We make battery toys for chain stores and already sell small remote control robots. The chains now ask for a large humanoid robot toy that talks, sings and dances, and we need a design that we can tool.

1. 100,000 a year.
2. It stands 385 mm tall. With its arms down it fits a window box 250 mm wide, 150 mm deep and 430 mm high inside. It weighs at most 1.3 kg.
3. It obeys our stock 38 kHz infrared remote and answers speech. Eyes, ears and chest light up.
4. It travels forward, back and round on hard indoor floors, at 0.15 m/s or more. The legs are seen to stride, with the feet at least 40 mm apart, while the body stays upright.
5. Both arms swing under power from 25° behind hanging to 100° in front, within a second, and stay up with the power off.
6. The head turns 40° each way and the elbows bend 50° by hand, and stay as set.
7. It runs for 1 hour on a rechargeable 6 V supply, at 4.5 W on average. It charges in about three hours from our stock 9 V lead with a 5.5 x 2.1 mm plug.
8. Age 3 and up, to EN 71-1 and EN IEC 62115. Children will force the arms round, pull a fist sideways with 60 N and shove a foot with 25 N while they hold the body. Nothing may break.
9. With its arms hanging it stays up on a slope of 8°, facing up or down.
10. Works cost at most 16 US dollars, without remote, lead and box.
11. Our works does blow moulding, sewing, zinc die casting, spraying and pad printing, stamping, injection moulding and circuit assembly. Suppliers nearby offer turned parts, springs, rubber, wire goods, extrusions, motors, batteries and standard fasteners.

The designer's answer:

**A tall toy on short feet**

The box allows 150 mm of depth and the toy is 385 mm high, so standing up is the first problem. I make the feet 130 mm long and put whatever weight I can low down or near the middle. Three loads come from children: 60 N sideways at a fist, 25 N at a foot, and an arm forced round against its drive.

Real walking would need driven hips and ankles and some sense of balance. That means at least four motors in the legs, and a fall at every mistake. Wheels in the soles need one motor a foot, and steer by running at different speeds. The cost limit decides for wheels. The toy then has four motors: two feet and two shoulders.

**Striding without hip motors**

The legs must still stride. I hang each leg on a hip shaft at z 158 and hinge the foot at z 46, 112 mm lower. If one foot outruns the other, the legs open by themselves. At 12° each foot is 112 x sin 12° = 23 mm from the middle, so the feet are 47 mm apart.

A free ankle would let the body topple, and a fixed one would tip the sole. So a hidden acetal link runs down inside each leg, its pivots 12 mm behind those of the leg and 5 mm higher, and makes a parallelogram with it. Soles stay level and the torso upright. The weakness is the short lever of 12 mm: 0.1 mm of play is 0.5° of lean. Hip, ankle and link eyes therefore get only 0.1 mm, where elbows and rollers have 0.2. The link's eyes are set 0.1 mm further apart than hip and ankle, to prop the torso against the weight of the battery.

A steel peg in each thigh, 13 mm ahead of the hip, lies in a fork of a see-saw rocker, so one leg goes back as the other goes forward. One spring centres the rocker. It is squeezed by 2 mm at about 8.6 N/mm, which is 17 N at 13 mm; through the levers of 13 and 15 mm that gives 0.19 N m at a hip. At full stride it gives 0.43 N m against 0.2 N m from the weight, and closes the legs as the toy glides.

A 25 N shove at a foot puts 25 x 112 / 13 = 215 N on its peg. If both feet are pushed the same way, the rocker's post takes 430 N. I size for 30 N a foot, or about 520 N, and let pelvis and hip frame hold the 10 mm post at both ends. Pegs and hip shafts are tempered steel.

**The feet**

A size 130 motor gives about 1 mN m at 9,000 rpm. Four stages of 10:30 teeth make 81:1, so the axle turns at 111 rpm and a 30 mm wheel runs at 0.17 m/s. Three stages would give 0.52 m/s, too fast for a toy this tall. With two thirds of the torque getting through, each axle has 0.05 N m, or 3.3 N at the floor. A 3° ramp takes 1.3 x 9.81 x sin 3° = 0.7 N.

The wheels stand 40 mm behind the ankle line, and two plain acetal rollers carry each toe 47 mm ahead of it. Rollers can slip sideways as the toy turns; tyres there would fight the steering. A skid 1.1 mm off the floor at the heel catches the toy when it rocks back.

**Arms that hold, and give way**

An arm of about 85 g, with its centre some 65 mm out, needs 0.085 x 9.81 x 0.065 = 0.054 N m when level. A spur train could let it drop with the power off. A single-start worm on 30 teeth has a lead angle of 4° and holds. Two stages of 10:30 follow, 270:1 in all. About a quarter of the torque gets through, so the arm has 0.07 N m and 200°/s.

A train that can't be driven backward breaks when a child forces the arm. So the last gear runs free on the hub and drives it through a face clutch. Its spring gives 18 N, and the flanks are 25° at a radius of 8.7 mm. With friction of 0.2 the teeth alone hold 18 x 8.7 x tan 36° = 0.11 N m; splines and washer bring that to an estimated 0.17. I leave out an end stop, which would only be one more thing to break. After a slip the arm finds itself again by a lobe on the clutch disc, which presses a switch when the arm hangs.

The sideways pull puts 60 N x 119.5 mm = 7.2 N m on the shoulder. The hub is therefore glass-filled nylon, borne in the torso wall and in the gear case, with a 13 mm square 12 mm deep in the arm. I estimate 65 MPa in its splined shaft.

Elbows and neck need no motors. Each elbow is a tongue in a fork on a 3 mm pin, with a rubber ring squeezed by 0.4 mm. The neck is a hollow acetal spigot with a rubber ring in its groove, and lugs that stop it at 45° before the wires twist too far.

**Shells and tools**

Blow moulding makes cheap hollow limbs, but no bosses or bearing seats. At 100,000 a year injection moulding pays, so every plastic piece of our own is moulded. Most shells are ABS with 2 mm walls, in halves that lap by 1.2 mm. Most hidden edges on which the two halves of a mould shut lean by 3°. Blue trim is separate painted pieces, so the white shells need no masking. Lenses are polycarbonate; gears are acetal, with nylon worms to run against them.

Cost also decides which pieces are shared. Forearm halves, shoulder caps, soles, toe bands, ears and both gear cases fit either side. Eight equal compound gears serve feet and arms. Upper arms, palms, legs and foot covers stay handed.

**Power and wires**

Five AA nickel-metal hydride cells give 6 V and 0.8 Ah, or 4.8 Wh, against 4.5 W. The pack, 73 x 52 x 15 mm, lies in a well in the back. Its door will be opened to change the pack and must need a tool, so it has two captive screws in brass inserts. One main board sits ahead of the well and limits each motor to 0.6 A. Each kind of lead has its own number of ways, so no plug fits where it does harm. A pair of wires runs down each leg close to hip and ankle, and four pass through the neck. The arms need none.

**Building it**

Foot and arm drives are closed and tested first. Each leg closes round its ankle pin and link; both legs slide on the hip shafts, and hip caps hold them. Hips, arms and head are laid in the open back and plugged in, then the front closes on them. For service, five screws from behind, four in the torso and one in the pelvis, free the front. The hip frame has two of its own, so the hips stay in the back when the front comes off.

**Check against the brief**

1. Volume: moulding suits it, but eight compound gears a toy make 800,000 a year; cavities and cycle times must be worked out.
2. Size: met, 220 x 130 x 385 mm in a box of 250 x 150 x 430. Mass: estimated at 1.18 kg, to be weighed.
3. Remote, speech and lights: the receiver, microphone, speaker and boards are there, but LEDs and chips aren't in the model yet. The ears have only windows, so LEDs inside the head must reach them; speech is to be tested.
4. Speed: 0.17 m/s at 6 V and the motor's rating; a level floor loads the motors far less, so they run faster there. Striding slows one foot, and a low pack both; to be tested on a nearly empty pack. Stride: 47 mm against 40, met. Upright stance depends on play in the links, to be tested.
5. Arms: 125° takes 0.63 s, met at the rating. The worm holds them while its friction stays above tan 4° x cos 20° = 0.07; to be tested with fresh grease. Moves are timed, with one sensed position, so they will drift. The clutch may slip anywhere from 0.11 to 0.26 N m as its grease ages; the low end is still twice the 0.054 N m that a level arm needs.
6. Neck 45° for 40°, elbow 60° for 50°: met. Their hold is to be tested.
7. Running time: 4.8 / 4.5 = 1.07 h, thin, to be tested. Charging at 0.28 A puts in 0.84 Ah in three hours, but with losses a full charge takes about 0.96 Ah, or 3.4 hours. The current must rise to 0.32 A, if the stock lead can give it; to be tested.
8. Standards, fist and foot loads: to be tested. Notches at the hub's spline roots and a sideways shove at a foot are to be calculated first. No joint is sealed.
9. Slope: I estimate 10° leaning back and 11° leaning forward, to be tested. Both arms held level move the centre of mass forward by 170 x 65 / 1180 = 9 mm and use up much of that margin.
10. Cost: not costed; parts, tools and labour must be priced before release. Unpowered hips, shared tools, one motor size and common gears serve it.

design.py (build123d, millimetres) builds the pieces and their assembly, and ends with product, the parts list, where each made piece names the folder of its shop programs. Its other words: bodies: what moves as one, the first standing still; joins: how the copies of a body hold; joints: a tree, each at 0 in the pose drawn; holds_by: the pair that keeps a setting, or hand, or load; stops: copies that meet at the end of a range; loops: pins that close a linkage; couples: gears, screws, belts and cables; followers: pushed along until they touch; rolls: how it runs on the floor; springs: their two ends; cables: drawn only; order: each copy with the way it comes from, and how far; show: about six seconds of the product at work; along: threaded on before the wire is fixed; window: a spring in windows of both bodies; yearly: how many are made in a year; spec: the ratings, loads, sizes and flows of such a product; drives: what moves each axis; tools: tool points with their payload. Part 1 of 4:

FILE: design.py
"""Talking humanoid toy, 385 high. It glides on driven wheels in its feet, shuffles on linked legs and swings both arms.

The robot's left is +x. Handed pieces are built for the left and mirrored. A shell is drawn on its parting plane:
u across, v along, w out of the plane."""

import math
from bisect import bisect
from functools import cache
from itertools import accumulate

from build123d import *


WIDTH, DEPTH, HEIGHT = 220, 130, 385
SIDES = (1, -1)

# Mouldings
WALL, CASE_WALL, RIB = 2, 1.6, 1.4
DRAFT, RIB_DRAFT, SKIN_DRAFT = 1, 0.6, 1.5
SHUT_DRAFT = 3  # of an edge along which the halves of a mould shut on each other
CORNER_R, CASE_CORNER_R, ROOT_R = WALL / 2, CASE_WALL / 2, 0.5  # inside corners: between walls, and at the root of a flange or post
GATE_RELIEF = 0.5  # a flat or pocket that keeps the scar of a gate off the next piece
FIN, FIN_DRAFT, FIN_ROOT_R = 1, 0.5, 0.3  # a thin rib behind a glossy face
SEAM_W, SEAM_DEPTH, RELIEF = 1.2, 0.5, 0.5  # moulded panel lines, and raised panels
LAP, LAP_PLAY = 1.2, 0.1  # the lapped edge between two shells
PLAY = 0.2  # on the diameter of a pivot
FAR = 70  # past the outside of any shell
BOSS_D, PILOT_D, PILOT_DEPTH, CLEAR_D = 5.5, 2.1, 16, 2.8  # for thread-forming screws 2.6
WELL_D, TUBE_D = 5.4, 8.4
SMALL_BOSS_D, SMALL_PILOT_D, SMALL_CLEAR_D = 4.6, 1.75, 2.4  # for thread-forming screws 2.2
WASHER, CLUTCH_WASHER = (3.2, 9, 0.8), (4.3, 12, 1)  # ISO 7093 M3 and M4
PIN_D, GEAR_PIN_D, PRESS, KNURLED_PRESS = 3, 2, 0.1, 0.04
SLIP, CLOSE_PLAY = 0.04, 0.1  # on the diameter: of a gear pin in its seat; of a pilot, or a bearing that must not tilt
BOARD_T = 1.6

# Axes
HEAD_Z, SHOULDER_Z, ELBOW_Z, HIP_Z, ANKLE_Z = 336, 262, 212, 158, 46
NECK_TURN, ARM_BACK, ARM_FORWARD, ELBOW_BEND, STRIDE = 45, 30, 120, 60, 12
ELBOW_POSE = {1: 19, -1: 15}
FOOT_X = 46
LINK_OFFSET = (12, 5)  # of the link's pins from hip and ankle, back and up

# Head, about its centre
HEAD_R = 52.5
CROWN_R, CROWN_TOP = 57.5, HEIGHT - HEAD_Z
BROW_R, BROW_Z = 54, 69  # the arc along which crown and head meet
BRIM_R, BRIM_Z, BRIM_STEP = 44, 64, 0.7
CROWN_POST_X, CROWN_SHELF_Z, SHELF_T = 34, 21.5, 1.2
EAR_TILT, EAR_BASE, EAR_D, EAR_TOP, EAR_HOLE_D = 10, 42.6, 56, 52, 24
EAR_RIM_H, EAR_RIM_STEP = 3, 1.4
EAR_LENS_D, EAR_LENS_T, EAR_CAP_D, EAR_CAP_H = 35, 3, 27, 6
EYE_X, EYE_Z, EYE_D, PUPIL_D, EYE_RIM_D, EYE_RIM_H, EYE_SEAT, FLANGE_T = 20, 3, 16, 9, 20.4, 0.8, 38, 1.5
MOUTH = [(-6.5, -23.5, 1), (0, -29, 2.5), (6.5, -23.5, 1)]
HEAD_SCREWS = [(s * x, z, meet) for s in SIDES for x, z, meet in ((30, -26, 11), (35, 6, 16))]
EYE_BOARD, EYE_BOARD_SCREWS = (58, 26), [(0, 9), (0, -9)]
SPEAKER_D, SPEAKER_T, SPEAKER_Z, SPEAKER_Y, CLAMP_X, SPEAKER_TAB = 40, 8, -9, 36, 27, (3, -14, 5.5)
SPEAKER_PAD, SPEAKER_GAP = (16, 8, 3), 2  # foam between clamp and magnet
SOUND_SLOTS = [(SPEAKER_Z + 4.5 * k, half) for k, half in zip(range(-3, 4), (8, 13, 15, 16, 15, 13, 8))]

# Neck
NECK_R, NECK_FLANGE_R, NECK_TOP, NECK_STEP = 20.5, 23.5, 293.5, 274
SPIGOT_R, NECK_SEAT_Z, NECK_SEAT_T, NECK_END, NECK_END_R = 12, 271.6, 1.2, 267.5, 15
NECK_WEB_X, NECK_WEB_Y = 19.8, 8  # the webs that hang the seat from the shoulders
NECK_SHELF_Z = NECK_TOP - HEAD_Z + 0.45  # in the head
WIRE_POST, POST_OVER_TIE, TIE_Z = (4, 10, 12), 4, 284  # width, y from and to
NECK_RING, NECK_GROOVE_R, NECK_LUG_R, NECK_KEY_X, LUG_D = (21.6, 1.5), 0.4, 17, 20.5, 4

# Torso. Rows: v, u from, u to, height behind, height in front, fullness, and for the pelvis sag of the middle. Depths
TORSO = [(171, -41.3, 41.3, 29.5, 29.7, 3), (182, -42, 42, 31, 31.5, 3), (198, -43.5, 43.5, 32, 33.5, 3), (214, -50.5, 50.5, 35, 38, 3.1),
         (231, -57.5, 57.5, 38, 41.5, 3.4), (246, -59.5, 59.5, 40, 43, 3.6), (283, -59.5, 59.5, 40, 42.5, 3.6)]
TORSO_TOP = (21, 17, 40, 2, 1.15)
WAIST_Z, TONGUE_X, TONGUE_Z = 180, 30, 171.5  # the torso's end inside the pelvis
WAIST_SCREWS, WAIST_MEET, WAIST_CUP_D = [(s * 22, 179) for s in SIDES], 25, 9  # in the chest and in the back
BELLY_SEAM = [(42, 244), (41.5, 229), (24, 215), (23.5, 194.5), (14, 185.5)]
PLATE_Z, PLATE_R, PLATE_STEP = 245.5, 22, 0.8  # the breastplate's lower edge, which runs round the emblem
COLLAR_AT, COLLAR_R, COLLAR_TILT = (0, -41, 267.5), 42, 19  # the lowest point of the scoop under the chin
EMBLEM_D, EMBLEM_RING_D, EMBLEM_FRONT, EMBLEM_SEAT = 27, 33, 45, 38
CHEST_BOARD, CHEST_BOARD_SCREWS = (54, 20), [(-23, 0), (23, 0)]
WINDOW_X, WINDOW_D, WINDOW_L, SENSOR_D, SENSOR_L = 41, 7.5, 6, 9.6, 4.5
WINDOWS = [(270, 32), (258, 35)]  # height and seat: infrared receiver, microphone
TORSO_SCREWS = [(s * x, z, meet) for s in SIDES for x, z, meet in ((50, 274.5, -10), (48, 229, 9))]
HUMP = [(-26, 190, 6), (26, 190, 6), (41.5, 205, 6), (41.5, 273, 6), (9, 278.5, 8), (-9, 278.5, 8), (-41.5, 273, 6), (-41.5, 205, 6)]
DOOR = [(-7, 203.5, 5), (7, 203.5, 5), (40.5, 210.5, 5), (40.5, 270.5, 5), (9, 276, 8), (-9, 276, 8), (-40.5, 270.5, 5), (-40.5, 210.5, 5)]
HUMP_START, HUMP_Y, DOOR_H, DOOR_SCREWS = 12, 54, 5.5, [(0, 208.5), (0, 271.5)]
DOOR_SCREW, DOOR_SCREW_NECK, DOOR_CLIP = (2.5, 10), (1.9, 6.5), (4.5, 0.5)  # captive: its neck slides 4 in a clip DIN 6799 1.9, and 3.5 of its thread hold
INSERT_D, INSERT_L, INSERT_DEPTH, INSERT_BOSS_D = 3.5, 4, 4.5, 7.8  # M2.5
BAY, BAY_Z, BAY_Y, BAY_PLAY = (76, 54), 240, 39, 0.4
CELL_D, CELL_L, CELLS, SLEEVE_T, CELL_END = 14.5, 50.5, 5, 0.25, 0.75  # five AA cells, IEC HR6, in a sleeve, with tabs and insulators at their ends
PACK = (CELLS * CELL_D + 2 * SLEEVE_T, CELL_L + 2 * CELL_END, CELL_D + 2 * SLEEVE_T)
FINGER_NOTCH, NOTCH_X, DOOR_LUG = (14, 4, 9), 19, 3  # width, reach and depth of the notches by which the pack is gripped; the door's lugs enter them
PACK_PINS, PACK_WINDOW, BAY_RIBS = (-8, -19), (20, 32), (32, 12)  # the pack plugs in behind the main board, through the floor of its bay
PACK_PITCH, PACK_SOCKET, PACK_WIRE = 2.5, (7.4, 6.1, 11.5), 1.6  # JST XH, 22 AWG
MAIN_BOARD, MAIN_BOARD_Z, MAIN_BOARD_Y = (74, 50), 243.5, 31.5
MAIN_BOARD_SCREWS, MAIN_BOARD_PROPS = [(s * 33.5, t * 21.5) for s in SIDES for t in SIDES], [(s * 22, t * 16) for s in SIDES for t in SIDES]
# Each kind of lead has its own number of ways, and left and right have the same pins. The back's plug serves the switch and the charge socket
SOCKETS = {"right foot": (2, -16.5, -21.5), "back": (6, 4.5, -21.5), "left foot": (2, 16.5, -21.5),
           "right arm": (4, -12, 19.5), "head": (5, 0, 19.5), "left arm": (4, 12, 19.5), "chest": (7, 0, 13)}  # JST PH: ways and place on the board
PIN_PITCH, PLUG_H = 2, 8
EYE_PADS, CHEST_PADS, PAD_PITCH = (-7, -9), (19, -7), 3.6  # where the light boards take their wires
MOTOR_WIRE, SIGNAL_WIRE = 1.3, 0.9  # 26 and 30 AWG
SWITCH_AT, SWITCH_Y, SWITCH_PITCH, SWITCH_TRAVEL, JACK_AT = (-13, 199), 45, 15, 3, (16, 199.7)
KNOB, KNOB_L, SLIDER, SLIDER_PROUD = 3, 5, 5.6, 2.5  # the stock knob of an SS12F15G5, and the slider that carries it through the back
SADDLE_X, SADDLE_Z, CRADLE_H = 5, 271, 17  # the ribs that hold an arm drive: to each side of its parting, from this height up, and this high under its steps

# Pelvis
PELVIS = [(139.5, -50, 50, 31, 30, 3, 0), (152, -51, 51, 33, 32.5, 3, 0), (166, -52, 52, 34.5, 35, 3, 2), (177, -52, 52, 35, 36, 3, 7),
          (184, -54, 54, 37.5, 39, 3, 10), (192, -51.5, 51.5, 36, 37, 3, 13), (198, -47, 47, 34.5, 35.5, 3, 15), (204, -45, 45, 34, 35, 3, 8), (210, -45, 45, 34, 35, 3, 0)]
PELVIS_END = (5, 5, 5)
BELT_R, BELT_Z = 76, 257.5
LEG_OPENING = [(20.5, 137), (70, 137), (70, 177.8), (49.6, 177.8, 1), (24.5, 144, 3)]
CROTCH = [(-19.8, 133), (19.8, 133), (27.2, 146), (-27.2, 146)]  # the floor between the thighs, at the parting
PELVIS_SEAM = [(39, 167.5), (27, 155.5), (16.5, 154.5), (11, 148.5)]
PELVIS_SCREWS = [(0, 146, 0)]
FRAME_X, FRAME_Z, FRAME_PLATE, FRAME_ENDS = (19.7, 22.4), (146.5, 169.5), (6.9, 9.3), (-20.3, 18.5)  # the hip frame's walls, its plate, and where the walls end
FRAME_FLANGES, FRAME_FLANGE_END = (151, 163.8), -7.5  # above and below the hip shaft, they make a channel of the plate
FRAME_SCREWS, FRAME_SPIGOT, HIP_THRUST_X = [(s * 17.6, 149.5, -22) for s in SIDES], 1.5, 22.6
HIP_SHAFT_D, HIP_SHAFT_L, LINK_SHAFT_L, HIP_BOSS_D = 5, 112, 115.5, 8.4
CAP_SCREW, CAP_THREAD_L, CAP_DRILL, CAP_FLOOR = (2.5, 6), 6, (2.05, 8), 1.5  # M2.5 in each end of the hip shaft
PEG_Y, PEG_D, PEG_TIP_X, PEG_L, FORK_X = -13, 4, 12, 35, 15
ROCKER_W, ROCKER_WEB, ROCKER_H, ROCKER_HUB_D = (-3.5, 4.7), 2.4, 12, 14.4  # behind and in front of the pegs
ROCKER_POST_D, ROCKER_POST_BORE, ROCKER_POST_END = 10, 6, 30  # borne at both ends: 30 N at each foot put 520 N and 25 MPa on it
# The centring spring lies in a window of the frame, and either finger of the rocker squeezes it. At 8.6 N/mm it holds the legs together with 195 N mm,
# and pulls them back from full stride with 425 N mm, against the 200 N mm with which the weight spreads them: 0.9 to 1 N at each foot
SPRING_ARM, SPRING_W, SPRING_D, SPRING_WIRE, SPRING_COILS, SPRING_L, SPRING_FREE = 13, 4.6, 9, 1.1, 3.5, 11, 13
ROCKER_FINGER, SPRING_BOX_WALL, FINGER_SLOT = (5.5, 2.2), 1.8, 5.8
FINGER_PAST, SPRING_BED = 1, 4.4  # a finger bears right across the spring's end, and reaches this far past it; between the fingers' slots the spring lies on a bed
HIP_CAP_X, HIP_CAP_T, HIP_CAP_R = 53.2, 6.5, 19

# Leg, parted at x = LEG_X, along the inner edge of its front. Depths
LEG_X, LEG_BOSS_X = 28.5, 39
HIP_BLOCK, HIP_BLOCK_X = [(-19, 140, 5), (21, 140, 5), (21, 176, 18), (-19, 176, 18)], (25.7, 53)
THIGH, THIGH_X = [(-17, 90, 5), (20.5, 90, 5), (22, 154, 5), (-20.5, 154, 5)], (25, 59)
THIGH_SEAM = (149, 1.2, 0.6)  # height, width, depth
# Rows: z, inner x, outer x, front y, back y, inner and outer facet across, facet along
SHIN = [(34, 12, 77.5, -27, 38, 12, 8.5, 13), (62, 13.3, 73.5, -23, 36, 12, 7.5, 12), (97, 17, 67, -18, 29, 10, 6.5, 10),
        (110, 20, 64, -13, 23.5, 7.3, 6, 7), (118.5, 23, 61.5, -7, 16, 4.6, 5, 5)]
SHIN_HEM = [(-45, 20), (55, 20), (55, 49), (33, 49, 4), (15, 37.5, 4), (-11, 37.5, 4), (-23, 49, 2), (-45, 49)]
CALF_AT, CALF_D, CALF_X, CALF_H = (5, 66), 38, 80, 20
LEG_SCREWS = [(-8, 138, 14), (-7, 104, 16), (-10, 64, 22), (22.5, 84, 18), (26, 60, 22)]
LEG_WIRE_AT, LEG_WIRE_HOLE, ANKLE_PIN_L = (-4.5, 167.5), 7.6, 55  # the hole passes a plug
LINK_T, LINK_W, LINK_RIB, LINK_EYE, LINK_LEAD = 3.6, 7, (2, 7), (9.2, 5.6), 0.8
LINK_GUIDE_Z, LINK_GUIDE_T, LINK_GUIDE_Y = 146, 1.2, (6.8, 16.7)  # the fork that holds the link's eye in line with its shaft

# Foot, about its centre line on the floor
TOE_Y, SOLE_Z = -68, 2.5
HEEL_Y = TOE_Y + DEPTH
FOOT = [(TOE_Y, -33.5, 33.5, 0, 37.5, 3.5), (12, -33.5, 33.5, 0, 39, 4), (HEEL_Y, -33, 33, 0, 38, 3.8)]
TOE_END, HEEL_END = (50, 33.5, 37.5, 1.75, 1), (28, 33, 38, 1.9, 1.9)
BAND_FRONT = [(-80, 11), (-43, 28.5, 6), (-35, 14, 10), (-34, SOLE_Z + 1)]
BAND_BACK = [(-4, SOLE_Z + 1), (-14, 26, 10), (-40, 43), (-80, 43)]
INSTEP = [(-16, -57.5, 16), (16, -57.5, 16), (25, 0), (-25, 0)]  # what the band leaves open, seen from above
BAND_NOSE = [(-20.5, -64.1, 22), (20.5, -64.1, 22), (57, 0), (-57, 0)]  # seen from above, it leaves a land of 0.5 on the band's lower edge
BAND_T, BAND_PEGS = 1.3, [(-24.5, -33), (24.5, -33)]
TOE_DIMPLE = (-21, 10, 5.5, -57.5)  # x, z, diameter, floor
FOOT_SCREWS, FOOT_SCREW_Z = [(s * x, y) for s in SIDES for x, y in ((22, -24), (23.5, 17.5))], 12
TOWER_OPENING = [(-19, -8, 3), (19, -8, 3), (19, 20.3, 3), (-19, 20.3, 3)]
AXLE_Y, WHEEL_D, WHEEL_W, WHEEL_X, RIM_D, AXLE_L = 40, 30, 7, 15.5, 25, 45
SKID, SKID_Y, SKID_GAP = (12, 4.4), HEEL_Y - 2.3, 1.1  # the heel skid catches it when it rocks back, and bears on the cover's rim
FOOT_POST_AT, FOOT_TIE_Z = (-13, 2.5), 38.5  # where the wire post of the neck is repeated in the sole
TYRE_STRETCH = 0.025  # how far the bore of a tyre is under its rim
ROLLER_Y, ROLLER_D, ROLLER_W, ROLLER_X = -47, 16, 7, 11

# Gears
MODULE, BIG_MODULE, PINION_TEETH, WHEEL_TEETH, SHIFT, BACKLASH = 0.5, 0.8, 10, 30, 0.3, 0.08
STAGE = WHEEL_TEETH // PINION_TEETH
CENTRES, BIG_CENTRES = (m * (PINION_TEETH + WHEEL_TEETH) / 2 for m in (MODULE, BIG_MODULE))
WHEEL_FACE, PINION_FACE, MOTOR_PINION_FACE, LAYER = 2.2, 2.8, 3.2, 2.6
WORM_PITCH_D, WORM_L, WORM_START = 7, 9, 4
WORM_CENTRES = WORM_PITCH_D / 2 + MODULE * (WHEEL_TEETH / 2 - SHIFT)
MOTOR_D, MOTOR_FLATS, MOTOR_L, MOTOR_SHAFT_L, TAB_AT = 20, 15, 25, 9.5, (3.5, 23)  # size 130
MOTOR_RPM, MOTOR_LIMIT, PACK_VOLTS = 9000, 0.6, 6  # the bridges limit each motor to 0.6 A
CASE_EDGE_R = 1.4  # outside a gear case; it leaves the heads of its screws on the flat
DOWEL_D, DOWEL_BOSS_D, SEAT_LEAD = 3, 5.4, 0.3  # two dowels bring the halves of a case in line before a pin meets its seat

# Foot drive, on its parting plane x = 0: u back, v up
TRAIN_RISE = 4
FOOT_TRAIN = [(AXLE_Y - k * CENTRES * math.cos(math.radians(TRAIN_RISE)), WHEEL_D / 2 + k * CENTRES * math.sin(math.radians(TRAIN_RISE))) for k in range(5)]
FOOT_CASE = [(-19.5, SOLE_Z + WALL, 3), (AXLE_Y + 10, SOLE_Z + WALL, 9), (AXLE_Y + 10, 24, 6), (AXLE_Y, 31.5, 5), (20, 31.5, 1), (20, 58, 6), (-6.5, 53, 5), (-6.5, 31.5, 1), (-19.5, 31.5, 3)]
FOOT_CASE_SCREWS = [(-16.3, 7.8), (AXLE_Y - 3, 27.7), (-2.8, 36)]
TRAY_W, LID_W, FOOT_MOTOR_W, FIRST_LAYER = -3.6, 14.9, -0.5, 1.6
AXLE_HUB_D = 6
FOOT_DOWELS, FOOT_DOWEL_W = [(-14, 26.2), (26.5, 26.2)], (5, -3)  # the mouth of their holes, and their tips
MOTOR_PADS, MOTOR_PAD_W = (65, 115, 245, 295), 1.6  # where four pads hold the front of the motor's can
FOOT_PIN, LINK_PIN = (-2.1, 16), (-5.5, 18)  # start and length

# Arm drive, on its parting plane x = DRIVE_X, about the shoulder axis
DRIVE_X, INNER_W, OUTER_W = 31, -9.2, 11.2
SECOND_AT = (-WORM_CENTRES, -math.sqrt(BIG_CENTRES ** 2 - WORM_CENTRES ** 2))
FIRST_AT = (-WORM_CENTRES, SECOND_AT[1] - CENTRES)
ARM_MOTOR_V = FIRST_AT[1] - WORM_START - WORM_L / 2
ARM_CASE_U, MOTOR_BAY, ARM_CASE_STEP = (-20.4, 14.6, 17.5), 11.9, -44.5
ARM_CASE_END = ARM_MOTOR_V - MOTOR_L - 0.2 - CASE_WALL
ARM_CASE = [(ARM_CASE_U[1], 14.6, 13), (-12, 14.6, 10), (ARM_CASE_U[0], 5, 5), (ARM_CASE_U[0], ARM_CASE_STEP, 2.5), (-MOTOR_BAY, ARM_CASE_STEP, 0.2),
            (-MOTOR_BAY, ARM_CASE_END, 2.5), (MOTOR_BAY, ARM_CASE_END, 2.5), (MOTOR_BAY, ARM_CASE_STEP, 0.2), (ARM_CASE_U[2], ARM_CASE_STEP, 2.5), (ARM_CASE_U[2], -26, 4), (ARM_CASE_U[1], -21, 4)]
ARM_CASE_SCREWS, ARM_DOWELS = [(11.5, -22.5), (-16.7, 0.5), (-16.7, -33.3)], [(-16.2, -40.3), (13.3, -30)]
ARM_PIN = (-8, 20)
OUTPUT_W, OUTPUT_FACE, SLEEVE_D, SLEEVE_END = 4.3, 4, 12.2, -9.5
CLUTCH_D, CLUTCH_TEETH, CLUTCH_RISE, CLUTCH_FLANK, CLUTCH_WEB, CLUTCH_L = 20, 12, 0.8, 25, 2.4, 5.7
CLUTCH_W = OUTPUT_W + OUTPUT_FACE + CLUTCH_RISE
SHAFT_D, SPLINES, SPLINE_W, SPLINE_R = 9, 6, 2.2, 6.8
FLANGE_D, FLANGE_W, JOURNAL_D, HUB_BORE = 22, 23.7, 16, 9.4
SQUARE, SQUARE_R, SQUARE_L = 13, 3.5, 12  # 70 N sideways at the fist put 75 MPa on the splined shaft, and 30 MPa on the arm's socket
KEY_SPLINE_W, KEY_CORNER_R = 3, 5.5  # one wider spline, and two rounder corners of the square, clock the lobe of the clutch disc to the arm
CLUTCH_SCREW, CLUTCH_PILOT = (4.2, 9.5), (3.3, 32)
# The spring gives 18 N. Greased (friction 0.2), teeth at r 8.7, splines at r 6 and the thrust washer together slip at 0.17 N m; friction 0.1 gives 0.11 and 0.3 gives 0.26
CLUTCH_SPRING_D, CLUTCH_SPRING_WIRE, CLUTCH_SPRING_COILS, CLUTCH_PRELOAD = 17, 1.2, 3, 10
CLUTCH_SPRING_L = FLANGE_W - CLUTCH_W - CLUTCH_WEB
# The home switch has the D2HW pattern. From its posts, its plunger is free at 7.2, trips at 6.4 and ends at 5.1; the lobe presses it to 5.6
HOME_SIZE, HOME_U, HOME_TOP, HOME_POST, HOME_POST_PITCH = (13.3, 6.5, 5.3), 2.5, 5, (2.6, 5), 8.3
HOME_FREE, HOME_PRESSED, CAM_R = 7.2, 5.6, 11.7
HOME_SEAT = HOME_POST[0] + 0.1  # the posts locate the switch and are bonded in with epoxy
HOME_TRAVEL, HOME_V = HOME_FREE - HOME_PRESSED, -CAM_R - HOME_PRESSED
HOME_AT, HOME_POSTS = (HOME_U, HOME_V + HOME_TOP - HOME_SIZE[1] / 2), [(HOME_U + s * HOME_POST_PITCH / 2, HOME_V) for s in SIDES]

# Arm, parted at x = ARM_X. Its seam and depths
ARM_X, ROOT_X = 86, 61
ROOT = ARM_X - ROOT_X
UPPER_ARM = [(ELBOW_Z - 14, -14, 14, 15, 16.5, 4), (222, -15, 15, 18.5, 16, 3.6), (229, -16.5, 16.5, 21, 15.5, 3.6), (235, -17.5, 17.5, ROOT, 15, 3.6),
             (250, -19, 19, ROOT, 13.3, 3.4), (276.5, -19, 19, ROOT, 11.8, 3.4)]
ELBOW_END, ARM_TOP = (14, 14, 3), {1: (19, 19, 11.8), -1: (19, 19, 2.5)}
ELBOW_HOOD = [(76.5, 216), (98, 216), (98, 224, 7), (76.5, 224, 7)]
UPPER_ARM_SCREWS = [(0, 243, 0), (0, 230, 0)]
TONGUE, TONGUE_R, ELBOW_PIN, ELBOW_RING = (-7, 11), 11, (-11.7, 26), (7, 2)
STOP_L = 6.6  # the stop of the straight arm ends bluntly, this far under the elbow
SQUEEZE = 0.4  # of the friction ring: 40 N, which hold 0.18 N m
CAP_Z = 241
CAP_WALL = 1.7  # its mouth passes over the top of the arm
CAP = [(ROOT_X, -22.5, 22.5, 0, 39.5, 2.7), (66, -23, 23, 0, 40.3, 2.7), (76, -24.5, 24.5, 0, 42.7, 2.6), (104, -24.5, 24.5, 0, 42.7, 2.6)]
CAP_END, CAP_HEM_AT, CAP_HEM_R, CAP_BEAD = (23, 24.5, 42.7, 1.5, 1.35), (79, 267.5), 24.5, (2.5, 0.6)
CAP_HEM_SLOPE = 55
CAP_POST_X, CAP_POST_Z, CAP_KEY = 83, 273.3, 8
FOREARM = [(-82, -21.5, 21.5, 25, 20.5, 3), (-44, -22, 22, 24, 19, 3), (-25, -17.5, 17.5, 18.5, 17, 3.4), (-10, -16, 16, 15, 16, 3.6)]  # from the elbow
FOREARM_ENDS = ((22, 21.5, 10), (3, 3, 3))
FOREARM_PANEL = [(76, -13.8), (76, -22, 2), (ARM_X + LAP, -28), (115, -27), (115, -14.5), (ARM_X + LAP, -13.4)]  # its lower edge runs level on the outer half
CUFF = [(55, -45), (74, -46, 7), (93.5, -74, 4), (95.5, -92), (55, -92)]
FOREARM_SCREWS = [(0, -33, 0), (-7, -22.5, 0), (7, -22.5, 0)]
WRIST_TAB, WRIST_TAB_W = [(-5.5, -42), (5.5, -42), (5.5, -27.5, 1.5), (-5.5, -27.5, 1.5)], (12.2, 14)  # it hangs the fist on the first screw's boss
GUARD_X = 102.5
GUARD = [(-70, -11, 11, 0, WIDTH / 2 - GUARD_X, 3), (-50, -11, 11, 0, 7.2, 3), (-27, -9, 9, 0, 4.5, 3)]
GUARD_ENDS, GUARD_SCREW = ((11, 11, 7, 1, 2), (9, 9, 4, 1, 2)), (0, -56)
GUARD_GATE = (GUARD[0][2] - CASE_WALL / 2, GUARD_SCREW[1])  # under its rim
FIST_X, FIST_Z, FIST_R, FINGER_W, FINGERS = 77.5, -69.5, 16, 8.4, 4
HAND = [(-74, -18, 18, 13, 13.5, 3), (-56, -18, 18, 12.5, 15, 3), (-40, -15.5, 15.5, 10, 15, 2.8)]
THUMB = [(-78, -20.3, -7, 16.5, 0, 2.8), (-62, -19.3, -6.5, 15.5, 0, 2.8), (-49, -17.8, -7, 10, 0, 2.8)]
THUMB_ENDS = ((6, 6.2, 7), (6, 5.7, 7))

STANDING = (Align.CENTER, Align.CENTER, Align.MIN)
FRONT = Plane.XZ
LEG_PLANE, ARM_PLANE, FIST_PLANE, GUARD_PLANE = (Plane.YZ.offset(x) for x in (LEG_X, ARM_X, FIST_X, GUARD_X))
SOLE_PLANE = Plane.XY.offset(SOLE_Z)
CAP_PLANE = Plane((0, 0, CAP_Z), x_dir=(0, -1, 0), z_dir=(0, 0, 1))
EAR_PLANES = {s: Plane((0, 0, 0), x_dir=(0, s, 0), z_dir=(s * math.cos(math.radians(EAR_TILT)), 0, -math.sin(math.radians(EAR_TILT)))) for s in SIDES}


# Plain features

def slope(degrees):
    return math.tan(math.radians(degrees))


def polar(r, degrees):
    return r * math.cos(math.radians(degrees)), r * math.sin(math.radians(degrees))


def rectangle(u0, u1, v0, v1, r=0):
    return [(u0, v0, r), (u1, v0, r), (u1, v1, r), (u0, v1, r)]


def centred(size, u=0, v=0, r=0):
    return rectangle(u - size[0] / 2, u + size[0] / 2, v - size[1] / 2, v + size[1] / 2, r)


def flipped(corners, s):
    return [(s * u, *rest) for u, *rest in corners]


def outline(corners, inset=0.0):
    """A closed wire through corners (u, v) or (u, v, radius), moved inward by inset."""
    points = [Vector(c[0], c[1]) for c in corners]
    if sum(a.cross(b).Z for a, b in zip(points, points[1:] + points[:1])) < 0:
        return outline(corners[::-1], inset)
    bends = []
    for k, corner in enumerate(corners):
        p = points[k]
        a, b = (points[k - 1] - p).normalized(), (points[(k + 1) % len(points)] - p).normalized()
        half, middle = math.acos(a.dot(b)) / 2, (a + b).normalized()
        convex = 1 if b.cross(a).Z > 0 else -1
        p += middle * (convex * inset / math.sin(half))
        r = max(corner[2] - convex * inset, 0.2) if len(corner) > 2 and corner[2] else 0
        bends.append((p + a * (r / math.tan(half)), p + middle * (r / math.sin(half) - r), p + b * (r / math.tan(half)), r))
    edges = []
    for (start, middle, end, r), after in zip(bends, bends[1:] + bends[:1]):
        edges += [Edge.make_three_point_arc(start, middle, end)] if r else []
        edges.append(Edge.make_line(end, after[0]))
    return Wire(edges)


def prism(corners, w0, w1, draft=0.0, inset=0.0, edge=0.0, at=Plane.XY):
    """The outline at w0, run to w1. It narrows by draft on the way, and its far edge has the radius edge."""
    wide, narrow = (w0, w1) if draft >= 0 else (w1, w0)
    base, rise = Face(outline(corners, inset + abs(w1 - w0) * slope(min(draft, 0)))), (0, 0, abs(w1 - w0))
    solid = Solid.extrude_taper(base, rise, abs(draft)) if draft else Solid.extrude(base, rise)
    solid = (solid if narrow > wide else solid.mirror(Plane.XY)).moved(Pos(Z=wide))
    if edge:
        solid = solid.fillet(edge, solid.edges().filter_by_position(Axis.Z, w1 - 0.001, w1 + 0.001))
    return solid.moved(at.location)


def block(u0, u1, v0, v1, w0, w1, at=Plane.XY):
    return prism(rectangle(u0, u1, v0, v1), w0, w1, at=at)


def rib(u0, u1, v0, v1, tip, root, at=Plane.XY):
    """A rib with these sizes at its tip, thicker toward its root."""
    return prism(rectangle(u0, u1, v0, v1), tip, root, -RIB_DRAFT, at=at)


def fin(u0, u1, v0, v1, tip, root, at=Plane.XY):
    """A rib with the least draft, which keeps its root thin."""
    return prism(rectangle(u0, u1, v0, v1), tip, root, -FIN_DRAFT, at=at)


def pocket(corners, floor, mouth, draft, r, inset=0.0, at=Plane.XY):
    """A room with this outline at its floor, wider toward its mouth, and with the radius r round its floor."""
    return prism(corners, mouth, floor, draft, inset - abs(mouth - floor) * slope(draft), r, at)


def peg(u, v, d, tip, root, at=Plane.XY, draft=RIB_DRAFT):
    """A round post, or the hole that one leaves, d across at its tip and wider toward its root."""
    base, length = Plane((u, v, tip), x_dir=(0.6, 0.8, 0), z_dir=(0, 0, root - tip)), abs(root - tip)
    solid = Solid.make_cone(d / 2, d / 2 + length * slope(draft), length, base) if draft else Solid.make_cylinder(d / 2, length, base)
    return solid.moved(at.location)


def rod(u, v, d, w0, w1, at=Plane.XY):
    return peg(u, v, d, w0, w1, at, 0)


def bore(u, v, d, mouth, end, at=Plane.XY, lead=0.3, land=3.0):
    """A hole with a lead-in at its mouth. It has its size over the length land at its end."""
    way, sloped = math.copysign(1, end - mouth), max(abs(end - mouth) - land, 0)
    r = d / 2 + sloped * slope(RIB_DRAFT)
    step = [(d / 2, end - way * land)] if land and sloped > 2 * lead else []
    return turned([(0, mouth - way), (r + lead, mouth - way), (r + lead, mouth), (r, mouth + way * lead), *step, (d / 2, end), (0, end)]).moved(at.location * Pos(u, v))


def through_bore(u, v, d, w0, w1, at=Plane.XY, lead=0.3):
    """A straight hole with a lead-in at both ends."""
    way, r = math.copysign(1, w1 - w0), d / 2
    return turned([(0, w0 - way), (r + lead, w0 - way), (r + lead, w0), (r, w0 + way * lead), (r, w1 - way * lead), (r + lead, w1), (r + lead, w1 + way), (0, w1 + way)]).moved(at.location * Pos(u, v))


def spigot(u, v, d, tip, root, at=Plane.XY, lead=0.5):
    """A round post with a lead-in at its tip."""
    way = math.copysign(1, root - tip)
    return turned([(0, tip), (d / 2 - lead, tip), (d / 2, tip + way * lead), (d / 2 + abs(root - tip) * slope(RIB_DRAFT), root), (0, root)]).moved(at.location * Pos(u, v))


def tight(d, start, end, lead=0.3, press=KNURLED_PRESS):
    """The straight bore along Z of a piece that is pressed on a shaft of d."""
    return bore(0, 0, d - press, start, end, lead=lead, land=FAR)


def pilot(u, v, mouth, end, at=Plane.XY, d=PILOT_D):
    """The hole for a thread-forming screw, d across at its mouth."""
    return bore(u, v, d - 2 * abs(end - mouth) * slope(RIB_DRAFT), mouth, end, at, d / 10, 0)


def turned(corners, inset=0.0):
    """The outline (r, z) turned about Z."""
    return Solid.revolve(Face(outline(corners, inset)).moved(Plane.XZ.location), 360, Axis.Z).rotate(Axis.Z, 53)


def ball(r, centre=(0, 0, 0)):
    """A sphere with its poles fore and aft and its seam on top."""
    return Solid.make_sphere(r, Plane(centre, x_dir=(0, 0, 1), z_dir=(0, 1, 0)))


def fused(first, *others):
    return first.fuse(*others).solid()


def common(a, b):
    return Compound(a.intersect(b).solids())


def beyond(w, side, at):
    """All that lies past w on that side of a parting plane."""
    return block(-500, 500, -500, 500, w, w + side * 200, at)


# Sculpted bodies

def section(v, u0, u1, high, n, sag, tilt, lean, base):
    """Half an outline across v, from w = base up to high. n: 2 an ellipse, 4 nearly square. Its sides lean in by lean, for draft."""
    u, half, rise = (u0 + u1) / 2, (u1 - u0) / 2, high - base
    lean = min(lean * abs(rise), 0.5 * half)
    fine = []
    for k in range(401):
        t = k * math.pi / 400
        up = math.sin(t) ** (2 / n) if 0 < k < 400 else 0
        across = (half - lean * up) * math.copysign(abs(math.cos(t)) ** (2 / n), math.cos(t))
        fine.append(Vector(u + across, v - sag * (1 - (across / half) ** 2) - tilt * abs(rise) * up, base + rise * up))
    run = [0, *accumulate((b - a).length for a, b in zip(fine, fine[1:]))]
    spots = [(bisect(run, s := run[-1] * k / 12) - 1, s) for k in range(1, 12)]
    points = [fine[0], *(fine[i] + (fine[i + 1] - fine[i]) * ((s - run[i]) / (run[i + 1] - run[i])) for i, s in spots), fine[-1]]
    ways = [Vector(-lean, -way * (tilt * abs(rise) + 2 * sag * lean / half), way * rise).normalized() * (run[-1] / 12) for way in (1, -1)]
    return Wire([Edge.make_spline(points, ways, parameters=list(range(13)), scale=False), Edge.make_line(fine[-1], fine[0])])


def rounded(row, way, end, inset):
    """Rows that close an end. end: its depth, what it takes from half the width and from the height, and how late each sets in."""
    v, u0, u1, high, n, sag, _ = row
    depth, narrow, lower = (max(size - inset, 0.5) for size in end[:3])
    late_u, late_w = end[3:] or (1, 1)
    rows = []
    for f in (0.07, 0.15, 0.25, 0.37, 0.5, 0.62, 0.73, 0.82, 0.89, 0.94, 0.975, 0.993, 1):
        du, dw = min(narrow, (u1 - u0) / 2) * (1 - f) ** late_u, min(lower, high) * (1 - f) ** late_w
        rows.append((v + way * depth * (1 - math.sqrt(1 - f * f)), u0 + du, u1 - du, high - dw, n, sag, -way * slope(SKIN_DRAFT) * (1 - f)))
    return rows


def even(rows, count):
    """Rows at even steps, on curves that pass through the given ones and never overshoot them."""
    steps = [math.hypot(b[0] - a[0], max(abs(q - p) for p, q in zip(a[1:4], b[1:4]))) for a, b in zip(rows, rows[1:])]
    rates = [[(q - p) / h for p, q in zip(a, b)] for a, b, h in zip(rows, rows[1:], steps)]
    slopes = [rates[0], *([2 * p * q / (p + q) if p * q > 0 else 0 for p, q in zip(a, b)] for a, b in zip(rates, rates[1:])), rates[-1]]
    out = []
    for i in range(count):
        s, k = i * sum(steps) / (count - 1), 0
        while k < len(steps) - 1 and s > steps[k]:
            s, k = s - steps[k], k + 1
        t, h = s / steps[k], steps[k]
        out.append([(1 + 2 * t) * (1 - t) ** 2 * a + t * (1 - t) ** 2 * h * p + t * t * (3 - 2 * t) * b + t * t * (t - 1) * h * q
                    for a, b, p, q in zip(rows[k], rows[k + 1], slopes[k], slopes[k + 1])])
    return out


def body(rows, inset, side, base, at, start=None, end=None, count=28):
    """The half of a smooth body on that side of its parting plane, inset from its skin, from w = base. An end without a closure stays open."""
    rows = [(*r[:3], r[4] if side > 0 else r[3], r[5], r[6] if len(r) > 6 else 0, 0) for r in rows]
    pairs = lambda some: [(some[max(k - 1, 0)], some[min(k + 1, len(some) - 1)]) for k in range(len(some))]
    rows = [(r[0], *(r[i] + way * inset * math.hypot(1, (b[i] - a[i]) / (b[0] - a[0])) for i, way in ((1, 1), (2, -1), (3, -1))), *r[4:])
            for r, (a, b) in zip(rows, pairs(rows))]
    for way, closure in ((1, start), (-1, end)):
        first, *rest = rows[::way]
        first = (first[0] + way * (inset if closure else -inset / 2), *first[1:])
        rows = ((rounded(first, way, closure, inset) if closure else [(*first[:6], -way * slope(SKIN_DRAFT))]) + rest)[::way]
    rows = even(rows, count)
    steep = [min(math.hypot(1, max(abs(b[1] - a[1]), abs(b[2] - a[2])) / (b[0] - a[0])), 4) for a, b in pairs(rows)]
    wires = [section(*r[:3], side * r[3], *r[4:], slope(SKIN_DRAFT) * s, base) for r, s in zip(rows, steep)]
    return Solid.make_loft(wires).moved(at.location)


# Pairs of shells. The half on side 1 has the lip and the screw bosses, the half on side -1 the skirt and the screw wells.

def rim(inset, side):
    """The w at which a half begins. The rooms inside run 1 further, so that they open it."""
    return (LAP if side < 0 else 0) - side * (inset > 0.5)


def footprint(solid, side, at):
    """The flat face on which a half stands, laid on w = 0."""
    local = solid.moved(at.location.inverse())
    face = min(local.faces(), key=lambda f: side * f.position_at(0.5, 0.5).Z)
    return Face(face.outer_wire().moved(Pos(Z=-face.vertices()[0].Z)))


def lap(skin, side, at):
    """What is taken from the rim of a half to leave its lip or its skirt."""
    face = footprint(skin(WALL / 2 + side * LAP_PLAY, side), side, at)
    if side < 0:
        return Solid.extrude(face, (0, 0, 3)).moved(at.location)
    return beyond(LAP, -1, at).cut(Solid.extrude(face.moved(Pos(Z=-2)), (0, 0, 5)).moved(at.location))


def bosses(places, at, root=FAR):
    return [peg(u, v, BOSS_D, w, root, at).cut(pilot(u, v, w, w + math.copysign(PILOT_DEPTH, root), at)) for u, v, w in places]


def small_bosses(places, tip, root, at=Plane.XY):
    return [peg(u, v, SMALL_BOSS_D, tip, root, at).cut(pilot(u, v, tip, tip + math.copysign(min(abs(root - tip), PILOT_DEPTH), root - tip), at, SMALL_PILOT_D)) for u, v in places]


def tubes(places, at):
    return [peg(u, v, TUBE_D, w, -FAR, at) for u, v, w in places]


def standing_out(features, at, side=-1):
    """The parts of a half's features that reach past the parting plane."""
    return [solid for feature in features if (past := feature.intersect(beyond(0, -side, at))) for solid in past.solids()]


def wells(places, at):
    return [peg(u, v, WELL_D, w - WALL, -FAR - 10, at) for u, v, w in places]


def screw_holes(places, at):
    return [rod(u, v, CLEAR_D, w + 0.5, w - WALL - 0.5, at) for u, v, w in places]


def hollow(room, features):
    """A room less the bosses and ribs that stand in it."""
    return Compound(room.cut(*features).solids())


def blended(room, features, r):
    """A room less the walls or bosses that stand in it, with the radius r at their roots."""
    rest = room.cut(*features).solid()
    return rest.fillet(r, new_edges(room, *features, combined=rest))


def seams(line, floor):
    """A panel line along (x, z) on each side of a front shell, down to the body floor."""
    points = [Vector(*at) for at in line]
    normals = [(b - a).normalized().cross(Vector(0, 0, 1)) for a, b in zip(points, points[1:])]
    mitres = [(a + b) / (1 + a.dot(b)) for a, b in zip(normals[:1] + normals, normals + normals[-1:])]
    strip = [tuple(p + m * (s * SEAM_W / 4))[:2] for s in SIDES for p, m in list(zip(points, mitres))[::s]]
    return [prism(flipped(strip, s), 15, 50, -DRAFT, at=FRONT).cut(floor) for s in SIDES]


def right(piece):
    return mirror(piece, Plane.YZ)


# Skins: each gives one half of a link's outer body, or with an inset the room inside it

@cache
def head_skin(inset, side):
    """A ball with a flat under each ear."""
    flats = [beyond(0, 1, plane.offset(EAR_BASE - inset).rotated((0, 0, -s * side * DRAFT))) for s, plane in EAR_PLANES.items()]
    return ball(HEAD_R - inset).cut(beyond(rim(inset, side), -side, FRONT), *flats).solid()


def dome(r, top):
    edge = Edge.make_ellipse(r, top, Plane.XZ, 0, 90)
    return Solid.revolve(Face(Wire([edge, Edge.make_line((0, 0, top), (0, 0, 0)), Edge.make_line((0, 0, 0), (r, 0, 0))])), 360, Axis.Z).rotate(Axis.Z, 70)


@cache
def torso_skin(inset, side):
    return body(TORSO, inset, side, rim(inset, side), FRONT, end=TORSO_TOP, count=32)


@cache
def chest_skin(inset):
    """The front of the torso, with the collar scooped out. The breastplate stands on the outside."""
    skin = torso_skin(inset, 1)
    if not inset:
        plate = fused(prism(rectangle(-FAR, FAR, PLATE_Z, 300), -1, FAR, DRAFT, -0.7, at=FRONT), peg(0, PLATE_Z, 2 * PLATE_R, 50, -1, FRONT, DRAFT))
        skin = fused(skin, common(body(TORSO, -PLATE_STEP, 1, LAP / 2, FRONT, end=TORSO_TOP, count=32), plate))
    collar = rod(0, COLLAR_R, 2 * (COLLAR_R + inset), -FAR, 20, FRONT).moved(Pos(COLLAR_AT) * Rot(X=COLLAR_TILT))
    return skin.cut(collar).solid()


@cache
def back_skin(inset):
    """The back of the torso, with the hump that holds the battery."""
    torso = torso_skin(inset, -1)
    hump = prism(HUMP, -HUMP_START, inset - HUMP_Y, DRAFT, inset - (HUMP_Y - HUMP_START) * slope(DRAFT), CORNER_R, FRONT)
    skin = fused(torso, hump)
    return skin if inset else skin.fillet(CORNER_R, new_edges(torso, hump, combined=skin))


@cache
def pelvis_skin(inset, side):
    return body(PELVIS, inset, side, rim(inset, side), FRONT, start=PELVIS_END, count=36)


def shin_section(row, inset, side):
    z, inner, outer, front, back, inner_facet, outer_facet, along = row
    high, across = (outer - LEG_X, outer_facet) if side > 0 else (LEG_X - inner, inner_facet)
    base, lean, r = side * rim(inset, side), (high - across) * slope(SKIN_DRAFT), 3.5
    corners = [(front, base - inset), (front + lean, high - across, r), (front + along, high, r), (back - along, high, r), (back - lean, high - across, r), (back, base - inset)]
    return outline(corners, inset).moved(Plane((LEG_X, 0, z), x_dir=(0, 1, 0), z_dir=(0, 0, -side)).location)


@cache
def leg_skin(inset, side):
    """Hip block, thigh and faceted shin in one, with the round boss on the outside of the calf."""
    base, k = rim(inset, side), side > 0
    parts = [prism(corners, base, xs[k] - LEG_X - side * inset, SKIN_DRAFT, inset, 3.5 - inset, LEG_PLANE) for corners, xs in ((HIP_BLOCK, HIP_BLOCK_X), (THIGH, THIGH_X))]
    shin = Solid.make_loft([shin_section(row, inset, side) for row in even(SHIN, 12)])
    parts.append(shin.cut(beyond(SHIN[-1][0] - 0.5 - inset, 1, Plane.XY), beyond(SHIN[0][0] + 2.5 - inset, -1, Plane.XY)).solid())
    if side > 0:
        root, top, r = CALF_X - CALF_H - LEG_X, CALF_X - LEG_X - inset, CALF_D / 2 - inset
        calf = turned([(0, root), (r + 4, root), (r + 2.5, top - 9, 6), (r - 2, top - 2, 4), (r - 6, top, 4), (0, top)])
        parts.append(calf.moved(LEG_PLANE.location * Pos(*CALF_AT)))
    return fused(*parts)


@cache
def foot_skin(inset):
    return body(FOOT, inset, 1, -(inset > 0.5), SOLE_PLANE, TOE_END, HEEL_END, 36)


@cache
def upper_arm_skin(inset, side):
    return body(UPPER_ARM, inset, side, rim(inset, side), ARM_PLANE, ELBOW_END, ARM_TOP[side], 40)


@cache
def cap_skin(inset):
    rows = [(CAP[0][0] + (inset < 0), *CAP[0][1:]), *CAP[1:]]
    return body(rows, inset, 1, -abs(inset) / 2, CAP_PLANE, end=CAP_END, count=22)


@cache
def forearm_skin(inset, side):
    """The forearm, hollowed at its top for the cheeks of the upper arm, with the tongue that lies between them."""
    base = rim(inset, side)
    arm = body(FOREARM, inset, side, base, ARM_PLANE, *FOREARM_ENDS, 36).cut(peg(0, 0, 2 * (ELBOW_END[0] + 0.6 + inset), base - side, side * 30, ARM_PLANE, DRAFT))
    tongue = rectangle(-TONGUE_R, TONGUE_R, -20, TONGUE_R, TONGUE_R - 0.1)
    tongue[:2] = [corner[:2] for corner in tongue[:2]]
    return fused(arm, prism(tongue, base, TONGUE[side > 0] - side * inset, SHUT_DRAFT, inset, CORNER_R * (inset == WALL), ARM_PLANE))


def finger_roll(inset, side):
    """Four curled fingers side by side, turned about a line 1 behind the parting plane."""
    ends = [FINGER_W * (k - FINGERS / 2) for k in range(FINGERS + 1)]
    r = FIST_R + 1 - inset
    crease, first, last = r - 1.5, ends[0] + inset, ends[-1] - inset
    ends = [first, *ends[1:-1], last]
    edges = [Edge.make_three_point_arc((crease - 2.5 * (a == first), a), (r, (a + b) / 2 + 0.6 * ((a == first) - (b == last))), (crease - 2.5 * (b == last), b)) for a, b in zip(ends, ends[1:])]
    edges += [Edge.make_line((crease - 2.5, last), (0, last + 0.6)), Edge.make_line((0, last + 0.6), (0, first - 0.6)), Edge.make_line((0, first - 0.6), (crease - 2.5, first))]
    return Solid.revolve(Face(Wire(edges)), 360, Axis.Y).rotate(Axis.Y, 90 + 90 * side).moved(Pos(FIST_X - side, 0, FIST_Z))


@cache
def fist_skin(inset, side):
    """Hand and curled fingers; the palm side has the thumb."""
    past = -side * (1 + (inset > 0.5))
    parts = [finger_roll(inset, side), body(HAND, inset, side, past, FIST_PLANE, (6, 6, 6), count=16)]
    if side < 0:
        parts.append(body(THUMB, inset, side, past + 0.5, FIST_PLANE, *THUMB_ENDS, 20))
    return fused(*parts).cut(beyond(-side * 0.5 * (inset > 0.5), -side, FIST_PLANE)).solid()


@cache
def guard_skin(inset):
    return body(GUARD, inset, 1, -(inset > 0.5), GUARD_PLANE, *GUARD_ENDS, 22)


# Head

def brow(side):
    """What each half of the head gives up for the crown."""
    return peg(0, BROW_Z, 2 * BROW_R + 0.1, -side * 2, side * FAR, FRONT)


def ear_holes():
    """For each ear: the seat of its stem, and two windows for its light."""
    return [rod(0, v, d, EAR_BASE - 5, EAR_BASE + 3, plane) for plane in EAR_PLANES.values() for v, d in ((0, BOSS_D + 0.5), (-10, 7), (10, 7))]


def head_seats():
    """The half-round seats on the head's parting line."""
    neck = rod(0, 0, 2 * NECK_R + PLAY, -HEAD_R - 3, NECK_TOP - HEAD_Z + 0.1)
    return [neck, *ear_holes()]

def head_shelves(side):
    """Shelves that hold the neck's flange down and carry the crown's posts."""
    z = NECK_SHELF_Z
    key = rectangle(-NECK_KEY_X - LUG_D / 2 - 0.2, NECK_KEY_X + LUG_D / 2 + 0.2, -LUG_D / 2 - 0.1, LUG_D / 2 + 0.1)
    neck = fin(-40, 40, z, z + SHELF_T, 0, side * FAR, FRONT).cut(rod(0, 0, 30, z - 2, z + 4), prism(key, z - 2, z + 4))
    posts = [fin(s * (CROWN_POST_X - 5), s * FAR, CROWN_SHELF_Z, CROWN_SHELF_Z + SHELF_T, 0, side * FAR, FRONT).cut(rod(s * CROWN_POST_X, 0, BOSS_D + 0.4, 10, 30)) for s in SIDES]
    return [neck, *posts]


EYE_OFFSET, EYE_ANGLE = math.hypot(EYE_X, EYE_Z), math.degrees(math.atan2(EYE_Z, EYE_X))
EYES_AT = [FRONT.location * Pos(s * EYE_X, EYE_Z) * Rot(Z=90 - s * (90 - EYE_ANGLE)) for s in SIDES]


def eye_key(play):
    """The key that clocks an eye lens, or with play its notch."""
    return rib(-EYE_RIM_D / 2 + 0.7 - 10 * play, 1 - EYE_D / 2, -0.8 - play, 0.8 + play, EYE_SEAT + 2.5 + play, EYE_SEAT - 1)


def face_holes():
    return [*(rod(s * EYE_X, EYE_Z, EYE_D + PLAY, EYE_SEAT - 1, EYE_SEAT + 0.01, FRONT).fuse(peg(s * EYE_X, EYE_Z, EYE_D + PLAY, 60, EYE_SEAT, FRONT)).solid() for s in SIDES),
            prism(MOUTH, 38, 52, inset=-0.1, at=FRONT)]


def make_head_front():
    sockets = [peg(s * EYE_X, EYE_Z, EYE_RIM_D, EYE_SEAT, FAR, FRONT) for s in SIDES]
    rims = [common(peg(s * EYE_X, EYE_Z, EYE_RIM_D - 0.4, 52, 40, FRONT), ball(HEAD_R + EYE_RIM_H).cut(ball(HEAD_R - 1))) for s in SIDES]
    neck_shelf, *crown_shelves = head_shelves(1)
    inside = [*bosses(HEAD_SCREWS, FRONT), *small_bosses(EYE_BOARD_SCREWS, EYE_SEAT - FLANGE_T, FAR, FRONT), neck_shelf]
    with BuildPart() as head:
        add([head_skin(0, 1), *rims])
        add(lap(head_skin, 1, FRONT), mode=Mode.SUBTRACT)
        add(hollow(blended(blended(head_skin(WALL, 1), sockets, CORNER_R), inside, ROOT_R), crown_shelves), mode=Mode.SUBTRACT)
        add([brow(1), *head_seats(), *face_holes()], mode=Mode.SUBTRACT)
        add([eye_key(0.15).moved(place) for place in EYES_AT], mode=Mode.SUBTRACT)
    return head.part


def sound_slots():
    return [prism(centred((2 * half, 2), 0, z, 0.9), -40, -60, -DRAFT, at=FRONT) for z, half in SOUND_SLOTS]


def make_head_back():
    seat = peg(0, SPEAKER_Z, SPEAKER_D + 3.4, 3 - SPEAKER_Y, -FAR, FRONT)
    seat = seat.cut(rod(0, SPEAKER_Z, SPEAKER_D + 0.3, 0, -SPEAKER_Y, FRONT), peg(0, SPEAKER_Z, SPEAKER_D - 2.4, -FAR, -30, FRONT))
    clamp = bosses([(s * CLAMP_X, SPEAKER_Z, SPEAKER_T + SPEAKER_GAP - SPEAKER_Y) for s in SIDES], FRONT, -FAR)
    neck_shelf, *crown_shelves = head_shelves(-1)
    room = blended(blended(head_skin(WALL, -1), [seat], CORNER_R), [*tubes(HEAD_SCREWS, FRONT), neck_shelf], ROOT_R)
    with BuildPart() as head:
        add(head_skin(0, -1))
        add(lap(head_skin, -1, FRONT), mode=Mode.SUBTRACT)
        add(standing_out(tubes(HEAD_SCREWS, FRONT), FRONT))
        add(hollow(room, [*clamp, *crown_shelves]), mode=Mode.SUBTRACT)
        add([brow(-1), *head_seats(), *sound_slots()], mode=Mode.SUBTRACT)
        add([*wells(HEAD_SCREWS, FRONT), *screw_holes(HEAD_SCREWS, FRONT)], mode=Mode.SUBTRACT)
    return head.part


def crown_skin(inset):
    return ball(CROWN_R - inset).rotate(Axis.Y, 180).moved(Pos(Z=CROWN_TOP - CROWN_R))


def crown_room(inset=0.0):
    """All that lies above the arc where the crown meets the head."""
    return rod(0, BROW_Z, 2 * (BROW_R - inset), -FAR, FAR, FRONT)


def make_crown():
    """The blue cap of the head, with a raised brim. Its top is."""
    foot = CROWN_SHELF_Z - 0.2
    posts = [peg(s * CROWN_POST_X, 0, BOSS_D, foot, FAR).cut(pilot(s * CROWN_POST_X, 0, foot, foot + PILOT_DEPTH + 4)) for s in SIDES]
    with BuildPart() as crown:
        add(crown_skin(-BRIM_STEP))
        add(rod(0, BRIM_Z, 2 * BRIM_R, -FAR, FAR, FRONT), mode=Mode.SUBTRACT)
        add(crown_skin(0))
        add(crown_room(), mode=Mode.INTERSECT)
        add(crown_skin(WALL), mode=Mode.SUBTRACT)
        add([common(post, crown_skin(WALL / 2)) for post in posts])
    return crown.part


def make_ear_cup():
    """A cone on a stepped rim."""
    r, top, step = EAR_D / 2, EAR_LENS_D / 2 + 1.5, EAR_BASE + EAR_RIM_H
    with BuildPart() as cup:
        add(turned([(r, EAR_BASE), (r - 0.2, step, 0.5), (r - EAR_RIM_STEP, step), (r - EAR_RIM_STEP - 0.3, step + 1.8, 1.2), (top, EAR_TOP, 1.5), (EAR_HOLE_D / 2, EAR_TOP),
                    (EAR_HOLE_D / 2, EAR_TOP - WALL), (top - 0.7, EAR_TOP - WALL, 0.5), (r - 3.4, step + 0.5, 0.5), (r - WALL, EAR_BASE)]))
    return cup.part


def make_ear_lens():
    with BuildPart() as lens:
        with Locations((0, 0, EAR_TOP)):
            Cylinder(EAR_LENS_D / 2, EAR_LENS_T, align=STANDING)
        fillet(lens.edges().sort_by(Axis.Z)[-1], 1.8)
        with BuildSketch(Plane.XY.offset(EAR_TOP)):
            Circle((EAR_HOLE_D - PLAY) / 2)
            Circle(EAR_HOLE_D / 2 - RIB, mode=Mode.SUBTRACT)
        extrude(amount=-WALL)
        Hole((BOSS_D + 0.5) / 2, FAR)
    return lens.part


def ear_dome(inset):
    return dome(EAR_CAP_D / 2 - inset, EAR_CAP_H - inset).moved(Pos(Z=EAR_TOP + EAR_LENS_T))


def make_ear_cap():
    """A dome on a stem. The washer under the stem's screw lies behind the head's wall."""
    foot = EAR_BASE - WALL - 0.1
    with BuildPart() as cap:
        add(ear_dome(0))
        add(ear_dome(CASE_WALL), mode=Mode.SUBTRACT)
        add(peg(0, 0, BOSS_D, foot, EAR_TOP + EAR_LENS_T + EAR_CAP_H - 1))
        add(pilot(0, 0, foot, EAR_TOP + EAR_LENS_T + EAR_CAP_H - CASE_WALL), mode=Mode.SUBTRACT)
    return cap.part


def make_eye_lens():
    """A flanged cup about the line of sight, whose end follows the ball of the head."""
    centre = (-EYE_OFFSET, 0, 0)
    with BuildPart() as lens:
        add(peg(0, 0, EYE_D, HEAD_R, EYE_SEAT))
        add(ball(HEAD_R + 0.3, centre), mode=Mode.INTERSECT)
        add(peg(0, 0, PUPIL_D, 40, FAR).cut(ball(HEAD_R, centre)), mode=Mode.SUBTRACT)
        with Locations((0, 0, EYE_SEAT - FLANGE_T)):
            Cylinder(EYE_RIM_D / 2 - 0.4, FLANGE_T, align=STANDING)
        add(eye_key(0))
        add(common(peg(0, 0, EYE_D - 2 * CASE_WALL, HEAD_R, 30), ball(HEAD_R + 0.3 - CASE_WALL, centre)), mode=Mode.SUBTRACT)
    return lens.part


def make_mouth_lens():
    inner = HEAD_R - WALL
    with BuildPart() as lens:
        add(common(prism(MOUTH, 35, FAR, at=FRONT), ball(HEAD_R - 0.3)))
        add(common(prism(MOUTH, 35, FAR, inset=-2, at=FRONT), ball(inner - 0.04)))
        add(ball(inner - 1.2), mode=Mode.SUBTRACT)
    return lens.part


def make_speaker_clamp():
    with BuildPart() as clamp:
        with BuildSketch():
            SlotCenterToCenter(2 * CLAMP_X, 8)
            with Locations(*[(s * CLAMP_X, 0) for s in SIDES]):
                Circle(CLEAR_D / 2, mode=Mode.SUBTRACT)
        extrude(amount=WALL)
    return clamp.part


def neck_bore():
    return turned([(0, NECK_END - 1), (SPIGOT_R - 3.4, NECK_END - 1), (SPIGOT_R - 3.2, NECK_STEP + 1.4), (NECK_R - 2.3, NECK_STEP + 2.6, CORNER_R), (NECK_R - WALL + 0.2, NECK_TOP + 30), (0, NECK_TOP + 30)])


def wire_post(tie_z, root):
    return rib(-WIRE_POST[0] / 2, WIRE_POST[0] / 2, *WIRE_POST[1:], tie_z + POST_OVER_TIE, root)


def make_neck():
    """Keyed in the head at its top; below, a groove for the friction ring and the torso's seat, and two stop lugs. The wires are tied to the post inside."""
    groove, z, half = NECK_RING[0] / 2, NECK_SEAT_Z, NECK_SEAT_T / 2 + 0.35
    under = z - half - 0.3
    profile = [(0, NECK_END - 0.6), (NECK_END_R, NECK_END + 0.4), (NECK_END_R, z - half - 0.2), (groove, z - half, NECK_GROOVE_R), (groove, z + half, NECK_GROOVE_R),
               (NECK_END_R, z + half + 0.2), (NECK_R, NECK_STEP + 0.6, 1), (NECK_R, NECK_TOP - 3.5, ROOT_R), (NECK_FLANGE_R, NECK_TOP - 2),
               (NECK_FLANGE_R, NECK_TOP - 0.1), (0, NECK_TOP + 1.4)]
    with BuildPart() as neck:
        add(turned(profile))
        with BuildSketch(Plane.XY.offset(NECK_END)):
            SlotCenterToCenter(2 * NECK_LUG_R, LUG_D)
        extrude(amount=under - NECK_END)
        with BuildSketch(Plane.XY.offset(NECK_TOP - 1)):
            with Locations(*[(s * (NECK_KEY_X + 0.4), 0) for s in SIDES]):
                Rectangle(LUG_D - 0.8, LUG_D)
        extrude(amount=4)
        add(neck_bore(), mode=Mode.SUBTRACT)
        add(wire_post(TIE_Z, NECK_STEP + 1))
    return neck.part


# Torso

def torso_seats(side):
    """The half-round seats of the shoulder hubs, and the opening for the neck, down to its shelf."""
    hubs = [rod(0, SHOULDER_Z, JOURNAL_D + CLOSE_PLAY, s * 55, s * 66, Plane.YZ) for s in SIDES]
    return [rod(0, 0, 2 * NECK_R + 0.5, NECK_SEAT_Z, 290).cut(neck_seat(side)[0]), *hubs]


def waist_cuts(side):
    """The torso's lower edge, and the notches that leave room for the thighs."""
    cuts = [rectangle(-FAR, FAR, 160, TONGUE_Z), *(flipped(rectangle(TONGUE_X, FAR, 150, WAIST_Z, 2), s) for s in SIDES)]
    return [prism(corners, LAP - side * 4, side * FAR, -SHUT_DRAFT, at=FRONT) for corners in cuts]


def waist_cups(side):
    """Each takes a boss of the pelvis, and a screw from the inside clamps its floor to that boss."""
    return [peg(u, v, WAIST_CUP_D, side * (WAIST_MEET - WALL), side * FAR, FRONT) for u, v in WAIST_SCREWS]
